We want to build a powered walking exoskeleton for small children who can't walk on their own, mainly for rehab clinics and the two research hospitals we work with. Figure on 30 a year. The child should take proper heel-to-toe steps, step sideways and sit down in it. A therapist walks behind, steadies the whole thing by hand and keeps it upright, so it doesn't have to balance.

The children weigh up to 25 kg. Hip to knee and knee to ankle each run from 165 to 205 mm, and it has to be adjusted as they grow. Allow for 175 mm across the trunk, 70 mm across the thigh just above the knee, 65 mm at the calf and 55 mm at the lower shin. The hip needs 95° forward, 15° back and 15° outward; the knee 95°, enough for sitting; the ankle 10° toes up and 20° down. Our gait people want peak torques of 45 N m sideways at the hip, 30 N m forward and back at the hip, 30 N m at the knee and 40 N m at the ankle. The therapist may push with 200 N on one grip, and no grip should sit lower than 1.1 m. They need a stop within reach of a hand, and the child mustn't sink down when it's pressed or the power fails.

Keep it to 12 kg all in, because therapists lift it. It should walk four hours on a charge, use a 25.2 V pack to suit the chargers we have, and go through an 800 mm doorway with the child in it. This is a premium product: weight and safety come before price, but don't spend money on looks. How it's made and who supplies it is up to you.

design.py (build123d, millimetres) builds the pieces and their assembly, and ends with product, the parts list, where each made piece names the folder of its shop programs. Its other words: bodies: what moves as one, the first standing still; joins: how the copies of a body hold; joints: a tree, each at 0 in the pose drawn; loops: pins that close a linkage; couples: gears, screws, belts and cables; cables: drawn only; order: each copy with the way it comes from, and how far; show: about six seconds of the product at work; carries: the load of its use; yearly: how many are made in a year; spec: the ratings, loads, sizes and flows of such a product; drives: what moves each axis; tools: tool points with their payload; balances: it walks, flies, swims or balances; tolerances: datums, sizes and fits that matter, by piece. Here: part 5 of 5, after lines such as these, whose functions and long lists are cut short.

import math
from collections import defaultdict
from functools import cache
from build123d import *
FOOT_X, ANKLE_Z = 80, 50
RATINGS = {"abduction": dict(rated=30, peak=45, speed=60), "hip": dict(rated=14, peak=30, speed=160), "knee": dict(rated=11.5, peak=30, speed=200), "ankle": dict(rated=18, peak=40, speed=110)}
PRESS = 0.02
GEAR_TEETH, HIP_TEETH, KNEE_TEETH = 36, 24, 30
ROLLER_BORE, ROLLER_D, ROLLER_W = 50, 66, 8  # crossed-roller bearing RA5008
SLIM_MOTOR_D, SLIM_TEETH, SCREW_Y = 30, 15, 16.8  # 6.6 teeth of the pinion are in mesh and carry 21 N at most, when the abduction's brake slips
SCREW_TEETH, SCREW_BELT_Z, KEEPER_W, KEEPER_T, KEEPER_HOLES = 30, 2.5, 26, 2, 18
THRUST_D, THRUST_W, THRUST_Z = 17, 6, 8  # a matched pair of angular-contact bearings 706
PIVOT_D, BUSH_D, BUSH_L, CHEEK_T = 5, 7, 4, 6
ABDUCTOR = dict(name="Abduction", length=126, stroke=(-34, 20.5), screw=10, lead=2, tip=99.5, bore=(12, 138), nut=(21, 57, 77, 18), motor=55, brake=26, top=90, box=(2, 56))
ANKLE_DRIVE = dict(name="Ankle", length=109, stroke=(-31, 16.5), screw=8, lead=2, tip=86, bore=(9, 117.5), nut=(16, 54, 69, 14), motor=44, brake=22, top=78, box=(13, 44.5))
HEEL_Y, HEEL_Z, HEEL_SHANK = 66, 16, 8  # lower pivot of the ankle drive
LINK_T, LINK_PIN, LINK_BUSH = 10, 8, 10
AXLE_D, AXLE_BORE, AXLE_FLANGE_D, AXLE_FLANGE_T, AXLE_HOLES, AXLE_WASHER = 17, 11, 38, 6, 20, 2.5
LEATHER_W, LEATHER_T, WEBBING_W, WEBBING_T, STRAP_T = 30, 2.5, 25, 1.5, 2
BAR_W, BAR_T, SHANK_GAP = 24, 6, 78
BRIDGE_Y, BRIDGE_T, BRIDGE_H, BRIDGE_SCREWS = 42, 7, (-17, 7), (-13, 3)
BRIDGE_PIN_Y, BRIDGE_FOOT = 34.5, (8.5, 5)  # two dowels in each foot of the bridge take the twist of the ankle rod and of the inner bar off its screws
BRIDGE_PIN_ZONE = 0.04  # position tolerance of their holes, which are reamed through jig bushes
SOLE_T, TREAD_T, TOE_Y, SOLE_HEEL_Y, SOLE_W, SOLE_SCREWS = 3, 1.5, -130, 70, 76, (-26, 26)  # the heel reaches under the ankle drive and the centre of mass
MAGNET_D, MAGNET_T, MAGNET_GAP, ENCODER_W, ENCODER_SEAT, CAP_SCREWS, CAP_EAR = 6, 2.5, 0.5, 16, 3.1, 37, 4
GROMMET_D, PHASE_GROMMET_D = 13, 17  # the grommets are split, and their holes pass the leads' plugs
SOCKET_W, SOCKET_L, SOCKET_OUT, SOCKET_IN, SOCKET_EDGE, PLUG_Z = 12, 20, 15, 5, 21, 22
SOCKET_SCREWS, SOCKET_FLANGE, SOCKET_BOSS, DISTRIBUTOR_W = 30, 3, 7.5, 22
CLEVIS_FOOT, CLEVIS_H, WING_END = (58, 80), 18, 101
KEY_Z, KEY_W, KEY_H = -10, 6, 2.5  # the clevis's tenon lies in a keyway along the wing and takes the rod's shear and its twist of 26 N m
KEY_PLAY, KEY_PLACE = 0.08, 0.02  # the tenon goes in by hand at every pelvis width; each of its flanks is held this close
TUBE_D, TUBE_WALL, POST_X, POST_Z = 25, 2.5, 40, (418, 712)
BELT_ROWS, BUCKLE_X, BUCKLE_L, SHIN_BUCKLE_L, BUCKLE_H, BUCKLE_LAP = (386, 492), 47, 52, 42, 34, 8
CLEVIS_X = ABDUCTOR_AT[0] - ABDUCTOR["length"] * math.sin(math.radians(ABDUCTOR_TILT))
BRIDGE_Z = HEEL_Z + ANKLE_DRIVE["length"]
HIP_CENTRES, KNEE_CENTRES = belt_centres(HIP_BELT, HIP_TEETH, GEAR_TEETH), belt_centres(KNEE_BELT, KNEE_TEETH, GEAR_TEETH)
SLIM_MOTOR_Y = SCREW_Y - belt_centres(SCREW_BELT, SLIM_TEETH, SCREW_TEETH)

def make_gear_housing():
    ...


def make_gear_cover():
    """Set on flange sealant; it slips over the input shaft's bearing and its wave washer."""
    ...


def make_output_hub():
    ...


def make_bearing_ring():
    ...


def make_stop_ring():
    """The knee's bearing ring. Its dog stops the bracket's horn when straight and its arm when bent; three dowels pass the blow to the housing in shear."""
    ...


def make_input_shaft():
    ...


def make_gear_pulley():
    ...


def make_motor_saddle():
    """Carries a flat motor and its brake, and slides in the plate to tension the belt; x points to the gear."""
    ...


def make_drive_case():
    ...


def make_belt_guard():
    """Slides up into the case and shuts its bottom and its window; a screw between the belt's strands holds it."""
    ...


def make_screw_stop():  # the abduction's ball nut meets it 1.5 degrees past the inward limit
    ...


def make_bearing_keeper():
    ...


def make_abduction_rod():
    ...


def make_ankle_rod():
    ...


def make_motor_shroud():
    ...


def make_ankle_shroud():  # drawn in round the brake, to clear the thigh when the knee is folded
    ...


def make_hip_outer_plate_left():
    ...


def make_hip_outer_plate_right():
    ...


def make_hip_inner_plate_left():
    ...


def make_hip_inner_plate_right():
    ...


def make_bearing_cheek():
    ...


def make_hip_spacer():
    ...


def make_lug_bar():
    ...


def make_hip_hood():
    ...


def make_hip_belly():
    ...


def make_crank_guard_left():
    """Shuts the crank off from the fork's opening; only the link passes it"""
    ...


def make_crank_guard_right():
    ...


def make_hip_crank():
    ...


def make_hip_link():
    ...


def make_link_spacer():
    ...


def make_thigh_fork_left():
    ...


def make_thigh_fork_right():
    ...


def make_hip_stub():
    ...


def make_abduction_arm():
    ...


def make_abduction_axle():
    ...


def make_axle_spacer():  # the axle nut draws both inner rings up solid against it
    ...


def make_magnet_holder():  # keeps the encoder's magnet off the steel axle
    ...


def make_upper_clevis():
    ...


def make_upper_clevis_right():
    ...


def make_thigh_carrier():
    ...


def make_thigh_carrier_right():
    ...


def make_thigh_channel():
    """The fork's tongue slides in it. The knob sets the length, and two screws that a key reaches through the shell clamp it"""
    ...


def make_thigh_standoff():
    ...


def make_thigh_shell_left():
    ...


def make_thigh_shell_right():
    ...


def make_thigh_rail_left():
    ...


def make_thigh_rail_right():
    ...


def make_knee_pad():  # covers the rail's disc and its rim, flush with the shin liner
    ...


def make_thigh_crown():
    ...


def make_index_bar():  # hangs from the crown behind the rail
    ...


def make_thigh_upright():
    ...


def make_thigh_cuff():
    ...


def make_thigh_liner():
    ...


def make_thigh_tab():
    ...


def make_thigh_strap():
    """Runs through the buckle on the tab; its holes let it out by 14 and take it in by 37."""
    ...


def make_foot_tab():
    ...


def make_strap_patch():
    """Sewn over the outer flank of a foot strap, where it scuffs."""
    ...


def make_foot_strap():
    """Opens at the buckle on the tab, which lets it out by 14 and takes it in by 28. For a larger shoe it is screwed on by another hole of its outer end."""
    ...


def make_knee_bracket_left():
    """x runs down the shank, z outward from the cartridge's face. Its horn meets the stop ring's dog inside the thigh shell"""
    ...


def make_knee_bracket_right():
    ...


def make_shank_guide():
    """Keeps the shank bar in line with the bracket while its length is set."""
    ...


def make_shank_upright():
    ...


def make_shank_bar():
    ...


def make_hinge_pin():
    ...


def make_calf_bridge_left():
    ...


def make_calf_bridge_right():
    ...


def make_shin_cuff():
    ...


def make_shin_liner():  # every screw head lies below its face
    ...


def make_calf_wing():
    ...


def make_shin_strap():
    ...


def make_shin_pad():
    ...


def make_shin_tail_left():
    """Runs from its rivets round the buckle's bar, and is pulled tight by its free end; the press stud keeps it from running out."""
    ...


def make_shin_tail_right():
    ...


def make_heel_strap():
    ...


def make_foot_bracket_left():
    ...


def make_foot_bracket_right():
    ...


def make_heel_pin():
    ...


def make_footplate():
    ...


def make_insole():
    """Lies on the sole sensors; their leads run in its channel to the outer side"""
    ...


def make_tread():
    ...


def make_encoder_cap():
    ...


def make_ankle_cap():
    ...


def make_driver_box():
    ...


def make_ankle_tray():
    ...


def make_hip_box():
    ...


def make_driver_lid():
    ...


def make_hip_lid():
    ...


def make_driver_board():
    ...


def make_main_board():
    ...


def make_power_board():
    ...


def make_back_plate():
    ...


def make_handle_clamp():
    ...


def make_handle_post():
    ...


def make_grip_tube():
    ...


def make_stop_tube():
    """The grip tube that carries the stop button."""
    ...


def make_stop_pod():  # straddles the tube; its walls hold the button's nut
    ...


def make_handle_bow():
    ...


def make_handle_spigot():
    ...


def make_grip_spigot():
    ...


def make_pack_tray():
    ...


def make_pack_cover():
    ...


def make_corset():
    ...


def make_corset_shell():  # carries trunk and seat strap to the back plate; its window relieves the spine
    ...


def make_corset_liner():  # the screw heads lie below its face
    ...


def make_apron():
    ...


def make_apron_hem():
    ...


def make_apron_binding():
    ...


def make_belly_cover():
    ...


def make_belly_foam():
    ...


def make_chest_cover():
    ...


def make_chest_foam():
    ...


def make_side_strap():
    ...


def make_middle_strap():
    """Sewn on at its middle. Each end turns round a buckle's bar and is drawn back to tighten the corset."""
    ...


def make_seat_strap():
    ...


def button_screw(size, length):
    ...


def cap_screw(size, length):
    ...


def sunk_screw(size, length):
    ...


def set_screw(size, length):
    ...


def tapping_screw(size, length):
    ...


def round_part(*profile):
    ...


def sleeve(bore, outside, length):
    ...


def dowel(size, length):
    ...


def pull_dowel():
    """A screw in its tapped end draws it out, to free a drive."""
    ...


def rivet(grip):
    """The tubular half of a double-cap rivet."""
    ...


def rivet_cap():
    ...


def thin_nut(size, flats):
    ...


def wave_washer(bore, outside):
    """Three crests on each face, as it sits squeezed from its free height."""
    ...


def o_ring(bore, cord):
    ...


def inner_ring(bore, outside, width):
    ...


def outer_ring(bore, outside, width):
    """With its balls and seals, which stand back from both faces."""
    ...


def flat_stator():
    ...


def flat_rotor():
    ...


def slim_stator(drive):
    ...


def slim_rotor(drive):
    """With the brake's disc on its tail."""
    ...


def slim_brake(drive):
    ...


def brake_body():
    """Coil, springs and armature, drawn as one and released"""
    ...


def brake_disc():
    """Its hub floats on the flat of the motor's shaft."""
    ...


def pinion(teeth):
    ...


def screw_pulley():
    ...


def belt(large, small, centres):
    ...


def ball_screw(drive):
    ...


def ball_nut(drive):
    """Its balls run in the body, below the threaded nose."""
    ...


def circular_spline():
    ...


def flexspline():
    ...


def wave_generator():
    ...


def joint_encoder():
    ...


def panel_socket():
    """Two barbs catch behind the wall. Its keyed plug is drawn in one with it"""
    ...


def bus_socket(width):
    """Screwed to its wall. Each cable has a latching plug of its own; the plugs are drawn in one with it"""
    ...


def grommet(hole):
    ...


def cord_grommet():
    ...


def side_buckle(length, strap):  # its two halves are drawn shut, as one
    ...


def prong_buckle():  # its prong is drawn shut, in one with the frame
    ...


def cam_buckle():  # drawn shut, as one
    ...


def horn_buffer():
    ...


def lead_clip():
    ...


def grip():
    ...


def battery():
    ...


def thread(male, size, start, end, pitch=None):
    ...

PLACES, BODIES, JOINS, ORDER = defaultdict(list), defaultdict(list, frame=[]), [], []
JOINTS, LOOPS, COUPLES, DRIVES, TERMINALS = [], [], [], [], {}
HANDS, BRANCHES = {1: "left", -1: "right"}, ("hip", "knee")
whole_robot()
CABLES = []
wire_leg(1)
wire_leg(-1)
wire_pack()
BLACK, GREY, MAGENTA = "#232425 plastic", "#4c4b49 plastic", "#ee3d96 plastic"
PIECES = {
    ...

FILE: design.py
    "Stop button": {"bought": "emergency stop button, 16 mm, two NC contacts, 30 V 2 A", "material": "PA6", "finish": "red plastic", "grams": 18, "threads": [thread(True, 16, (0, 0, 0), (0, 0, -12), 1)]},
    "Power button": {"bought": "latching push switch, 12 mm, 36 V 2 A", "material": "PA6", "finish": "steel", "grams": 8, "threads": [thread(True, 12, (0, 0, 0), (0, 0, -10), 1)]},
    "Charging jack": {"bought": "JACK 5.5x2.1"},
    "Grommet": {"bought": "split push-in rubber grommet for hole 13", "material": "rubber", "finish": "black rubber"},
    "Phase grommet": {"bought": "split push-in rubber grommet for hole 17", "material": "rubber", "finish": "black rubber"},
    "Cable grommet": {"bought": "split push-in rubber grommet with cord grip for cut-out 13 x 21", "material": "rubber", "finish": "black rubber"},
    "Light pipe": {"bought": "light pipe for hole 3", "material": "polycarbonate", "finish": "clear", "grams": 0.3},
    "Tube plug": {"bought": "ribbed end plug with cable hole for tube 25 x 2.5", "material": "PE", "finish": BLACK, "grams": 2},
    "Grip": {"bought": "foam handle grip for 25 tube", "material": "foam", "finish": "black rubber", "grams": 22},
    "Corset buckle": {"bought": "side-release buckle for 25 webbing, adjustable", "material": "acetal (POM)", "finish": BLACK, "grams": 9},
    "Shin buckle": {"bought": "short side-release buckle for 25 webbing, adjustable", "material": "acetal (POM)", "finish": BLACK, "grams": 7},
    "Prong buckle": {"bought": "prong buckle for 30 strap", "material": "acetal (POM)", "finish": "#c06a14 plastic", "grams": 2},
    "Cam buckle": {"bought": "screw-on cam buckle for 38 webbing, 1 kN", "material": "aluminium", "finish": "aluminium"},
    "Press stud": {"bought": "press stud 13", "material": "brass", "finish": "chrome", "grams": 1},
    "Lead clip": {"bought": "self-adhesive cable clip", "material": "PA6", "finish": BLACK, "grams": 0.3},
    "Index knob": {"bought": "knurled thumb screw M4 x 8", "material": "steel", "finish": "steel", "threads": [thread(True, 4, (0, 0, 0), (0, 0, -8))]},
    "Clinch nut M4": {"bought": "CLINCH M4"},
    "Washer M4": {"bought": "large washer 4.3 x 12 x 1 to ISO 7093", "material": "steel", "finish": "steel"},
    "Washer M5": {"bought": "ISO7089 M5"},
    "Washer M12": {"bought": "ISO7089 M12"},
    "Pull dowel": {"bought": "hardened pull dowel pin 5 x 10 to DIN 7979", "material": "steel", "finish": "steel"},
    "Thin nut M6": {"bought": "ISO4035 M6"},
    "Thin nut M8": {"bought": "ISO4035 M8x1"},
    "Thin nut M12": {"bought": "ISO4035 M12x1"},
    "Thin nut M16": {"bought": "ISO4035 M16x1"},
    "Button screw M3x5": {"bought": "ISO7380 M3x5"},
    "Button screw M3x6": {"bought": "ISO7380 M3x6"},
    "Button screw M3x8": {"bought": "ISO7380 M3x8"},
    "Button screw M3x12": {"bought": "ISO7380 M3x12"},
    "Button screw M4x8": {"bought": "ISO7380 M4x8"},
    "Button screw M4x10": {"bought": "ISO7380 M4x10"},
    "Button screw M4x12": {"bought": "ISO7380 M4x12"},
    "Button screw M5x12": {"bought": "ISO7380 M5x12"},
    "Button screw M5x14": {"bought": "ISO7380 M5x14"},
    "Button screw M5x16": {"bought": "ISO7380 M5x16"},
    "Button screw M5x20": {"bought": "ISO7380 M5x20"},
    "Cap screw M3x8": {"bought": "ISO4762 M3x8"},
    "Cap screw M4x8": {"bought": "ISO4762 M4x8"},
    "Cap screw M4x10": {"bought": "ISO4762 M4x10"},
    "Cap screw M5x25": {"bought": "ISO4762 M5x25"},
    "Dowel 4x10": {"bought": "hardened dowel pin 4 x 10 to ISO 8734", "material": "steel", "finish": "steel"},
    "Dowel 5x12": {"bought": "hardened dowel pin 5 x 12 to ISO 8734", "material": "steel", "finish": "steel"},
    "Dowel 5x45": {"bought": "hardened dowel pin 5 x 45 to ISO 8734", "material": "steel", "finish": "steel"},
    "Dowel 8x20": {"bought": "hardened dowel pin 8 x 20 to ISO 8734", "material": "steel", "finish": "steel"},
    "Dowel 8x32": {"bought": "hardened dowel pin 8 x 32 to ISO 8734", "material": "steel", "finish": "steel"},
    "Cap rivet 4x3.5": {"bought": "double-cap tubular rivet 4, caps 10, grip 3.5", "material": "brass", "finish": "chrome", "grams": 0.45},
    "Cap rivet 4x4.5": {"bought": "double-cap tubular rivet 4, caps 10, grip 4.5", "material": "brass", "finish": "chrome", "grams": 0.45},
    "Cap rivet 4x6.5": {"bought": "double-cap tubular rivet 4, caps 10, grip 6.5", "material": "brass", "finish": "chrome", "grams": 0.45},
    "Rivet cap": {"bought": "cap 10 of a double-cap tubular rivet 4", "material": "brass", "finish": "chrome", "grams": 0.25},
    "Set screw M3x4": {"bought": "ISO4026 M3x4"},
    "Sunk screw M3x6": {"bought": "ISO10642 M3x6"},
    "Sunk screw M3x8": {"bought": "ISO10642 M3x8"},
    "Sunk screw M3x10": {"bought": "ISO10642 M3x10"},
    "Sunk screw M3x18": {"bought": "ISO10642 M3x18"},
    "Sunk screw M4x8": {"bought": "ISO10642 M4x8"},
    "Sunk screw M4x10": {"bought": "ISO10642 M4x10"},
    "Sunk screw M4x12": {"bought": "ISO10642 M4x12"},
    "Sunk screw M5x16": {"bought": "ISO10642 M5x16"},
    "Tapping screw 2.9x9.5": {"bought": "TAPPING 2.9x9.5"},
    "Tapping screw 2.9x13": {"bought": "TAPPING 2.9x13"},
}


def copies(name, piece):
    return [place * piece for place in PLACES[name]]


if __name__ == "__main__":
    assembly = Compound(children=[
        *copies("Gear housing", make_gear_housing()),  # Gear housing
        *copies("Gear cover", make_gear_cover()),  # Gear cover
        *copies("Output hub", make_output_hub()),  # Output hub
        *copies("Gear pulley", make_gear_pulley()),  # Gear pulley
        *copies("Drive case", make_drive_case()),  # Drive case
        *copies("Abduction rod", make_abduction_rod()),  # Abduction rod
        *copies("Ankle rod", make_ankle_rod()),  # Ankle rod
        *copies("Lug bar", make_lug_bar()),  # Lug bar
        *copies("Hip crank", make_hip_crank()),  # Hip crank
        *copies("Thigh fork left", make_thigh_fork_left()),  # Thigh fork left
        *copies("Thigh fork right", make_thigh_fork_right()),  # Thigh fork right
        *copies("Abduction arm", make_abduction_arm()),  # Abduction arm
        *copies("Upper clevis", make_upper_clevis()),  # Upper clevis
        *copies("Upper clevis right", make_upper_clevis_right()),  # Upper clevis right
        *copies("Thigh carrier", make_thigh_carrier()),  # Thigh carrier
        *copies("Thigh carrier right", make_thigh_carrier_right()),  # Thigh carrier right
        *copies("Thigh channel", make_thigh_channel()),  # Thigh channel
        *copies("Stop ring", make_stop_ring()),  # Stop ring
        *copies("Knee bracket left", make_knee_bracket_left()),  # Knee bracket left
        *copies("Knee bracket right", make_knee_bracket_right()),  # Knee bracket right
        *copies("Shank upright", make_shank_upright()),  # Shank upright
        *copies("Shank bar", make_shank_bar()),  # Shank bar
        *copies("Calf bridge left", make_calf_bridge_left()),  # Calf bridge left
        *copies("Calf bridge right", make_calf_bridge_right()),  # Calf bridge right
        *copies("Foot bracket left", make_foot_bracket_left()),  # Foot bracket left
        *copies("Foot bracket right", make_foot_bracket_right()),  # Foot bracket right
        *copies("Back plate", make_back_plate()),  # Back plate
        *copies("Handle spigot", make_handle_spigot()),  # Handle spigot
        *copies("Grip spigot", make_grip_spigot()),  # Grip spigot
        *copies("Axle spacer", make_axle_spacer()),  # Axle spacer
        *copies("Hip outer plate left", make_hip_outer_plate_left()),  # Hip outer plate left
        *copies("Hip outer plate right", make_hip_outer_plate_right()),  # Hip outer plate right
        *copies("Hip inner plate left", make_hip_inner_plate_left()),  # Hip inner plate left
        *copies("Hip inner plate right", make_hip_inner_plate_right()),  # Hip inner plate right
        *copies("Bearing cheek", make_bearing_cheek()),  # Bearing cheek
        *copies("Hip link", make_hip_link()),  # Hip link
        *copies("Thigh upright", make_thigh_upright()),  # Thigh upright
        *copies("Bearing ring", make_bearing_ring()),  # Bearing ring
        *copies("Motor saddle", make_motor_saddle()),  # Motor saddle
        *copies("Bearing keeper", make_bearing_keeper()),  # Bearing keeper
        *copies("Hip spacer", make_hip_spacer()),  # Hip spacer
        *copies("Thigh standoff", make_thigh_standoff()),  # Thigh standoff
        *copies("Thigh crown", make_thigh_crown()),  # Thigh crown
        *copies("Index bar", make_index_bar()),  # Index bar
        *copies("Shank guide", make_shank_guide()),  # Shank guide
        *copies("Handle clamp", make_handle_clamp()),  # Handle clamp
        *copies("Handle post", make_handle_post()),  # Handle post
        *copies("Handle bow", make_handle_bow()),  # Handle bow
        *copies("Grip tube", make_grip_tube()),  # Grip tube
        *copies("Stop tube", make_stop_tube()),  # Stop tube
        *copies("Magnet holder", make_magnet_holder()),  # Magnet holder
        *copies("Thigh rail left", make_thigh_rail_left()),  # Thigh rail left
        *copies("Thigh rail right", make_thigh_rail_right()),  # Thigh rail right
        *copies("Footplate", make_footplate()),  # Footplate
        *copies("Hip belly", make_hip_belly()),  # Hip belly
        *copies("Crank guard left", make_crank_guard_left()),  # Crank guard left
        *copies("Crank guard right", make_crank_guard_right()),  # Crank guard right
        *copies("Input shaft", make_input_shaft()),  # Input shaft
        *copies("Hip stub", make_hip_stub()),  # Hip stub
        *copies("Hinge pin", make_hinge_pin()),  # Hinge pin
        *copies("Heel pin", make_heel_pin()),  # Heel pin
        *copies("Hip hood", make_hip_hood()),  # Hip hood
        *copies("Screw stop", make_screw_stop()),  # Screw stop
        *copies("Abduction axle", make_abduction_axle()),  # Abduction axle
        *copies("Link spacer", make_link_spacer()),  # Link spacer
        *copies("Corset shell", make_corset_shell()),  # Corset shell
        *copies("Motor shroud", make_motor_shroud()),  # Motor shroud
        *copies("Ankle shroud", make_ankle_shroud()),  # Ankle shroud
        *copies("Belt guard", make_belt_guard()),  # Belt guard
        *copies("Thigh cuff", make_thigh_cuff()),  # Thigh cuff
        *copies("Shin cuff", make_shin_cuff()),  # Shin cuff
        *copies("Encoder cap", make_encoder_cap()),  # Encoder cap
        *copies("Driver box", make_driver_box()),  # Driver box
        *copies("Ankle tray", make_ankle_tray()),  # Ankle tray
        *copies("Hip box", make_hip_box()),  # Hip box
        *copies("Driver lid", make_driver_lid()),  # Driver lid
        *copies("Hip lid", make_hip_lid()),  # Hip lid
        *copies("Pack tray", make_pack_tray()),  # Pack tray
        *copies("Pack cover", make_pack_cover()),  # Pack cover

        *copies("Stop pod", make_stop_pod()),  # Stop pod
        *copies("Thigh shell left", make_thigh_shell_left()),  # Thigh shell left
        *copies("Thigh shell right", make_thigh_shell_right()),  # Thigh shell right
        *copies("Magenta lid", make_driver_lid()),  # Magenta lid
        *copies("Ankle cap", make_ankle_cap()),  # Ankle cap
        *copies("Driver board", make_driver_board()),  # Driver board
        *copies("Main board", make_main_board()),  # Main board
        *copies("Power board", make_power_board()),  # Power board
        *copies("Thigh tab", make_thigh_tab()),  # Thigh tab
        *copies("Thigh strap", make_thigh_strap()),  # Thigh strap
        *copies("Foot tab", make_foot_tab()),  # Foot tab
        *copies("Foot strap", make_foot_strap()),  # Foot strap
        *copies("Corset", make_corset()),  # Corset
        *copies("Apron", make_apron()),  # Apron
        *copies("Apron hem", make_apron_hem()),  # Apron hem
        *copies("Apron binding", make_apron_binding()),  # Apron binding
        *copies("Belly cover", make_belly_cover()),  # Belly cover
        *copies("Chest cover", make_chest_cover()),  # Chest cover
        *copies("Side strap", make_side_strap()),  # Side strap
        *copies("Middle strap", make_middle_strap()),  # Middle strap
        *copies("Seat strap", make_seat_strap()),  # Seat strap
        *copies("Shin strap", make_shin_strap()),  # Shin strap
        *copies("Shin tail left", make_shin_tail_left()),  # Shin tail left
        *copies("Shin tail right", make_shin_tail_right()),  # Shin tail right
        *copies("Shin pad", make_shin_pad()),  # Shin pad
        *copies("Heel strap", make_heel_strap()),  # Heel strap
        *copies("Strap patch", make_strap_patch()),  # Strap patch
        *copies("Thigh liner", make_thigh_liner()),  # Thigh liner
        *copies("Shin liner", make_shin_liner()),  # Shin liner
        *copies("Knee pad", make_knee_pad()),  # Knee pad
        *copies("Calf wing", make_calf_wing()),  # Calf wing
        *copies("Belly foam", make_belly_foam()),  # Belly foam
        *copies("Chest foam", make_chest_foam()),  # Chest foam
        *copies("Corset liner", make_corset_liner()),  # Corset liner
        *copies("Insole", make_insole()),  # Insole
        *copies("Tread", make_tread()),  # Tread
        *copies("Bearing 686 inner", inner_ring(6, 13, 5)),  # Bearing 686 inner
        *copies("Bearing 686 outer", outer_ring(6, 13, 5)),  # Bearing 686 outer
        *copies("Bearing 706 inner", inner_ring(6, THRUST_D, THRUST_W)),  # Bearing 706 inner
        *copies("Bearing 706 outer", outer_ring(6, THRUST_D, THRUST_W)),  # Bearing 706 outer
        *copies("Bearing 6804 inner", inner_ring(20, 32, 7)),  # Bearing 6804 inner
        *copies("Bearing 6804 outer", outer_ring(20, 32, 7)),  # Bearing 6804 outer
        *copies("Bearing 6900 inner", inner_ring(10, 22, 6)),  # Bearing 6900 inner
        *copies("Bearing 6900 outer", outer_ring(10, 22, 6)),  # Bearing 6900 outer
        *copies("Bearing MR85 inner", inner_ring(5, 8, 2.5)),  # Bearing MR85 inner
        *copies("Bearing 7903 inner", inner_ring(AXLE_D, 30, 7)),  # Bearing 7903 inner
        *copies("Crossed roller inner", inner_ring(ROLLER_BORE, ROLLER_D, ROLLER_W)),  # Crossed roller inner
        *copies("Bearing MR85 outer", outer_ring(5, 8, 2.5)),  # Bearing MR85 outer
        *copies("Bearing 7903 outer", outer_ring(AXLE_D, 30, 7)),  # Bearing 7903 outer
        *copies("Crossed roller outer", outer_ring(ROLLER_BORE, ROLLER_D, ROLLER_W)),  # Crossed roller outer
        *copies("Circular spline", circular_spline()),  # Circular spline
        *copies("Flexspline", flexspline()),  # Flexspline
        *copies("Wave generator", wave_generator()),  # Wave generator
        *copies("Flat motor stator", flat_stator()),  # Flat motor stator
        *copies("Flat motor rotor", flat_rotor()),  # Flat motor rotor
        *copies("Brake body", brake_body()),  # Brake body
        *copies("Brake disc", brake_disc()),  # Brake disc
        *copies("Abduction motor stator", slim_stator(ABDUCTOR)),  # Abduction motor stator
        *copies("Abduction motor rotor", slim_rotor(ABDUCTOR)),  # Abduction motor rotor
        *copies("Abduction motor brake", slim_brake(ABDUCTOR)),  # Abduction motor brake
        *copies("Ankle motor stator", slim_stator(ANKLE_DRIVE)),  # Ankle motor stator
        *copies("Ankle motor rotor", slim_rotor(ANKLE_DRIVE)),  # Ankle motor rotor
        *copies("Ankle motor brake", slim_brake(ANKLE_DRIVE)),  # Ankle motor brake
        *copies("Abduction ball screw", ball_screw(ABDUCTOR)),  # Abduction ball screw
        *copies("Abduction ball nut", ball_nut(ABDUCTOR)),  # Abduction ball nut
        *copies("Ankle ball screw", ball_screw(ANKLE_DRIVE)),  # Ankle ball screw
        *copies("Ankle ball nut", ball_nut(ANKLE_DRIVE)),  # Ankle ball nut
        *copies("Pinion 15T", pinion(SLIM_TEETH)),  # Pinion 15T
        *copies("Pinion 24T", pinion(HIP_TEETH)),  # Pinion 24T
        *copies("Pinion 30T", pinion(KNEE_TEETH)),  # Pinion 30T
        *copies("Screw pulley", screw_pulley()),  # Screw pulley
        *copies("Hip belt", belt(GEAR_TEETH, HIP_TEETH, HIP_CENTRES)),  # Hip belt
        *copies("Knee belt", belt(GEAR_TEETH, KNEE_TEETH, KNEE_CENTRES)),  # Knee belt
        *copies("Abduction belt", belt(SCREW_TEETH, SLIM_TEETH, SCREW_Y - SLIM_MOTOR_Y)),  # Abduction belt
        *copies("Ankle belt", belt(SCREW_TEETH, SLIM_TEETH, SCREW_Y - SLIM_MOTOR_Y)),  # Ankle belt
        *copies("O ring", o_ring(46, 1.5)),  # O ring
        *copies("Wave washer", wave_washer(10.2, 12.8)),  # Wave washer
        *copies("Lip seal", sleeve(5.9, 10.1, 2)),  # Lip seal
        *copies("Stop buffer", sleeve(8.1, 14, 11)),  # Stop buffer
        *copies("Horn buffer", horn_buffer()),  # Horn buffer
        *copies("Pivot bush", sleeve(PIVOT_D + 0.04, BUSH_D + PRESS, BUSH_L)),  # Pivot bush
        *copies("Link bush", sleeve(LINK_PIN + 0.05, LINK_BUSH + PRESS, LINK_T)),  # Link bush
        *copies("Encoder magnet", sleeve(0, MAGNET_D, MAGNET_T)),  # Encoder magnet
        *copies("Joint encoder", joint_encoder()),  # Joint encoder
        *copies("Sole sensor", sleeve(0, 26, 0.6)),  # Sole sensor
        *copies("Bus socket", bus_socket(SOCKET_W)),  # Bus socket
        *copies("Bus distributor", bus_socket(DISTRIBUTOR_W)),  # Bus distributor
        *copies("Lead socket", panel_socket()),  # Lead socket
        *copies("Battery", battery()),  # Battery
        *copies("Stop button", round_part((0, -24), (15, -24), (15, -12), (16, -12), (16, 0), (22, 0), (22, 4), (14, 4), (14, 10), (30, 10), (30, 20, 7), (0, 20))),  # Stop button
        *copies("Power button", round_part((0, -20), (11, -20), (11, -10), (12, -10), (12, 0), (15, 0), (14, 2), (9, 2), (9, 4), (0, 4))),  # Power button
        *copies("Charging jack", round_part((0, -13), (6.5, -13), (6.5, -8), (8, -8), (8, 0), (10, 0), (10, 2), (5.8, 2), (5.8, -8), (2, -8), (2, 0), (0, 0))),  # Charging jack
        *copies("Grommet", grommet(GROMMET_D)),  # Grommet
        *copies("Phase grommet", grommet(PHASE_GROMMET_D)),  # Phase grommet
        *copies("Cable grommet", cord_grommet()),  # Cable grommet
        *copies("Light pipe", round_part((0, -36.5), (2.9, -36.5), (2.9, 0), (4, 0), (3.4, 0.8), (0, 0.8))),  # Light pipe
        *copies("Tube plug", round_part((9, -3), (TUBE_D, -3, 2), (TUBE_D, 0), (20.08, 0), (20.08, 11), (17, 11), (17, 0), (9, 0))),  # Tube plug
        *copies("Grip", grip()),  # Grip
        *copies("Corset buckle", side_buckle(BUCKLE_L, WEBBING_T)),  # Corset buckle
        *copies("Shin buckle", side_buckle(SHIN_BUCKLE_L, WEBBING_T)),  # Shin buckle
        *copies("Prong buckle", prong_buckle()),  # Prong buckle
        *copies("Cam buckle", cam_buckle()),  # Cam buckle
        *copies("Press stud", round_part((0, -WEBBING_T), (4, -WEBBING_T), (4, 0), (13, 0), (12, 2.5, 1.5), (0, 2.5))),  # Press stud
        *copies("Lead clip", lead_clip()),  # Lead clip
        *copies("Index knob", round_part((0, -8), (4, -8), (4, 0), (8, 0), (8, 4), (11, 4), (11, 8, 1), (0, 8))),  # Index knob
        *copies("Clinch nut M4", round_part((4, -0.9), (5.4, -0.9), (5.4, 0), (7.9, 0), (7.9, 2), (4, 2))),  # Clinch nut M4
        *copies("Washer M4", sleeve(4.3, 12, 1)),  # Washer M4
        *copies("Washer M5", sleeve(5.3, 10, 1)),  # Washer M5
        *copies("Washer M12", sleeve(13, 24, AXLE_WASHER)),  # Washer M12
        *copies("Pull dowel", pull_dowel()),  # Pull dowel
        *copies("Thin nut M6", thin_nut(6, 10)),  # Thin nut M6
        *copies("Thin nut M8", thin_nut(8, 13)),  # Thin nut M8
        *copies("Thin nut M12", thin_nut(12, 18)),  # Thin nut M12
        *copies("Thin nut M16", thin_nut(16, 24)),  # Thin nut M16
        *copies("Button screw M3x5", button_screw(3, 5)),  # Button screw M3x5
        *copies("Button screw M3x6", button_screw(3, 6)),  # Button screw M3x6
        *copies("Button screw M3x8", button_screw(3, 8)),  # Button screw M3x8
        *copies("Button screw M3x12", button_screw(3, 12)),  # Button screw M3x12
        *copies("Button screw M4x8", button_screw(4, 8)),  # Button screw M4x8
        *copies("Button screw M4x10", button_screw(4, 10)),  # Button screw M4x10
        *copies("Button screw M4x12", button_screw(4, 12)),  # Button screw M4x12
        *copies("Button screw M5x12", button_screw(5, 12)),  # Button screw M5x12
        *copies("Button screw M5x14", button_screw(5, 14)),  # Button screw M5x14
        *copies("Button screw M5x16", button_screw(5, 16)),  # Button screw M5x16
        *copies("Button screw M5x20", button_screw(5, 20)),  # Button screw M5x20
        *copies("Cap screw M3x8", cap_screw(3, 8)),  # Cap screw M3x8
        *copies("Cap screw M4x8", cap_screw(4, 8)),  # Cap screw M4x8
        *copies("Cap screw M4x10", cap_screw(4, 10)),  # Cap screw M4x10
        *copies("Cap screw M5x25", cap_screw(5, 25)),  # Cap screw M5x25
        *copies("Dowel 4x10", dowel(4, 10)),  # Dowel 4x10
        *copies("Dowel 5x12", dowel(5, 12)),  # Dowel 5x12
        *copies("Dowel 5x45", dowel(5, 45)),  # Dowel 5x45
        *copies("Dowel 8x20", dowel(8, 20)),  # Dowel 8x20
        *copies("Dowel 8x32", dowel(8, 32)),  # Dowel 8x32
        *copies("Cap rivet 4x3.5", rivet(3.5)),  # Cap rivet 4x3.5
        *copies("Cap rivet 4x4.5", rivet(4.5)),  # Cap rivet 4x4.5
        *copies("Cap rivet 4x6.5", rivet(6.5)),  # Cap rivet 4x6.5
        *copies("Rivet cap", rivet_cap()),  # Rivet cap
        *copies("Set screw M3x4", set_screw(3, 4)),  # Set screw M3x4
        *copies("Sunk screw M3x6", sunk_screw(3, 6)),  # Sunk screw M3x6
        *copies("Sunk screw M3x8", sunk_screw(3, 8)),  # Sunk screw M3x8
        *copies("Sunk screw M3x10", sunk_screw(3, 10)),  # Sunk screw M3x10
        *copies("Sunk screw M3x18", sunk_screw(3, 18)),  # Sunk screw M3x18
        *copies("Sunk screw M4x8", sunk_screw(4, 8)),  # Sunk screw M4x8
        *copies("Sunk screw M4x10", sunk_screw(4, 10)),  # Sunk screw M4x10
        *copies("Sunk screw M4x12", sunk_screw(4, 12)),  # Sunk screw M4x12
        *copies("Sunk screw M5x16", sunk_screw(5, 16)),  # Sunk screw M5x16
        *copies("Tapping screw 2.9x9.5", tapping_screw(2.9, 9.5)),  # Tapping screw 2.9x9.5
        *copies("Tapping screw 2.9x13", tapping_screw(2.9, 13)),  # Tapping screw 2.9x13
    ])


def gait(left, right, seconds, spread=(0, 0)):
    move = {f"{hand} {joint}": angle for hand, angles, out in zip(HANDS.values(), (left, right), spread) for joint, angle in zip(("hip", "knee", "ankle", "abduction"), (*angles, out))}
    return {"move": move, "seconds": seconds}


STAND, SWING, STRIKE, PUSH_OFF = (0, 0, 0), (48, 70, 10), (26, 6, 4), (-14, 24, -4)
BRIDGE_PIN_HOLES = {"Shank bar": [(BRIDGE_PIN_Y, BRIDGE_Z + z, 0) for z in BRIDGE_SCREWS],
                    **{f"Calf bridge {hand}": [(BRIDGE_PIN_Y - HEEL_Y, end * (SHANK_GAP - BRIDGE_FOOT[1]) / 2, z) for end in (1, -1) for z in BRIDGE_SCREWS] for hand in HANDS.values()}}
KEY_FLANKS = [(sum(CLEVIS_FOOT) / 2 - CLEVIS_X, -KEY_H / 2, KEY_Z + end * (KEY_W - KEY_PLAY) / 2) for end in (1, -1)]

product = {
    "name": "Children's walking exoskeleton",
    "yearly": 30,
    "pieces": PIECES,
    "bodies": BODIES,
    "joins": JOINS,
    "joints": JOINTS,
    "loops": LOOPS,
    "couples": COUPLES,
    "drives": DRIVES,
    "tools": [{"on": f"Footplate-{k}", "at": [side * FOOT_X, -30, TREAD_T + SOLE_T], "payload_kg": 2} for k, side in enumerate(HANDS, 1)],
    "balances": True,  # it walks, but it is the adult at the handles who keeps it upright
    # Rails. BATTERY: 7S2P pack, 25.2 V 10 Ah, on an XT30 plug; charged at 2 A through the jack, a diode and a 3 A fuse.
    #   ON: from BATTERY through a 2 A fuse of its own, a diode against reversal and the power button, 0.45 A; feeds the main board and the stop button.
    #   RUN: ON behind the stop button's first contact. From it each driver makes 3.3 V 0.2 A for its controller and sensors, and 12 V 10 mA for its gates.
    #   DRIVE: from BATTERY through a 15 A fuse and two 16 A relays in series; a third, small one charges the drivers through 50 ohms before the second closes.
    #   Each leg has an XT30 plug of 15 A, 30 A peak; each driver a 10 A fuse, and one of 0.5 A for its brake. The main board holds both legs together to 14 A.
    #   Walking takes 62 W (motors 45, ON 11.3, eight brakes held open at 10 V 5.8), so by estimate the 252 Wh last 4.1 hours, too close to claim before a test; standing on the brakes takes 11.3 W.
    # Bus cables (DRIVE, ground, RUN and a CAN pair): power board to hip driver, hip to abduction, hip to knee, knee to ankle.
    # Each of the eight motors: phases (10 A peak) to its driver's J2, Hall sensors and encoder to J3; the knee's pass its lead socket.
    # Each brake: to its driver's J6. Its springs shut it whenever DRIVE or RUN fails; it holds 37 N m at the hip, 30 at the knee, 37 at the ankle and 69 in abduction.
    # Each joint encoder: to its driver's J4; the abduction's passes its lead socket. Sole sensors: to the ankle driver's J5.
    # Stop button: two normally closed contacts, down the right handle to the power board's J5, one in the first relay's coil and RUN, one in the other two coils.
    #   Either alone cuts DRIVE and clears a latch on the main board, which keeps the relays open until the therapist starts again. There are no fans.
    "cables": CABLES,
    "order": ORDER,
    "tolerances": {**{piece: {"features": [{"at": at, "size": "H7", "position": BRIDGE_PIN_ZONE} for at in holes]} for piece, holes in BRIDGE_PIN_HOLES.items()},
                   **{piece: {"features": [{"at": (x, side * y, z), "place": KEY_PLACE} for x, y, z in KEY_FLANKS]} for piece, side in (("Upper clevis", 1), ("Upper clevis right", -1))}},
    "show": [gait(SWING, STAND, 0.7), gait(STRIKE, PUSH_OFF, 0.7), gait(STAND, SWING, 0.7), gait(PUSH_OFF, STRIKE, 0.7), gait((70, 85, -15), STAND, 0.9),
             gait(STAND, STAND, 0.8, (16, 0)), gait(STAND, STAND, 0.8, (0, 16)), gait(STAND, STAND, 0.7)],
    "carries": [{"on": ["Footplate-1", "Footplate-2"], "newtons": 250}, {"on": ["Corset shell-1"], "newtons": 250}],  # a child of 25 kg, standing or hanging in corset and seat strap
    "spec": {"grams": 12000, "volts": 25.2, "run_hours": 4,
             "loads": [{"on": "Grip-1", "newtons": 200, "way": [0, -1, 0]}, *[{"joint": f"left {name}", "newton_metres": drive["peak"]} for name, drive in RATINGS.items()]]},
}
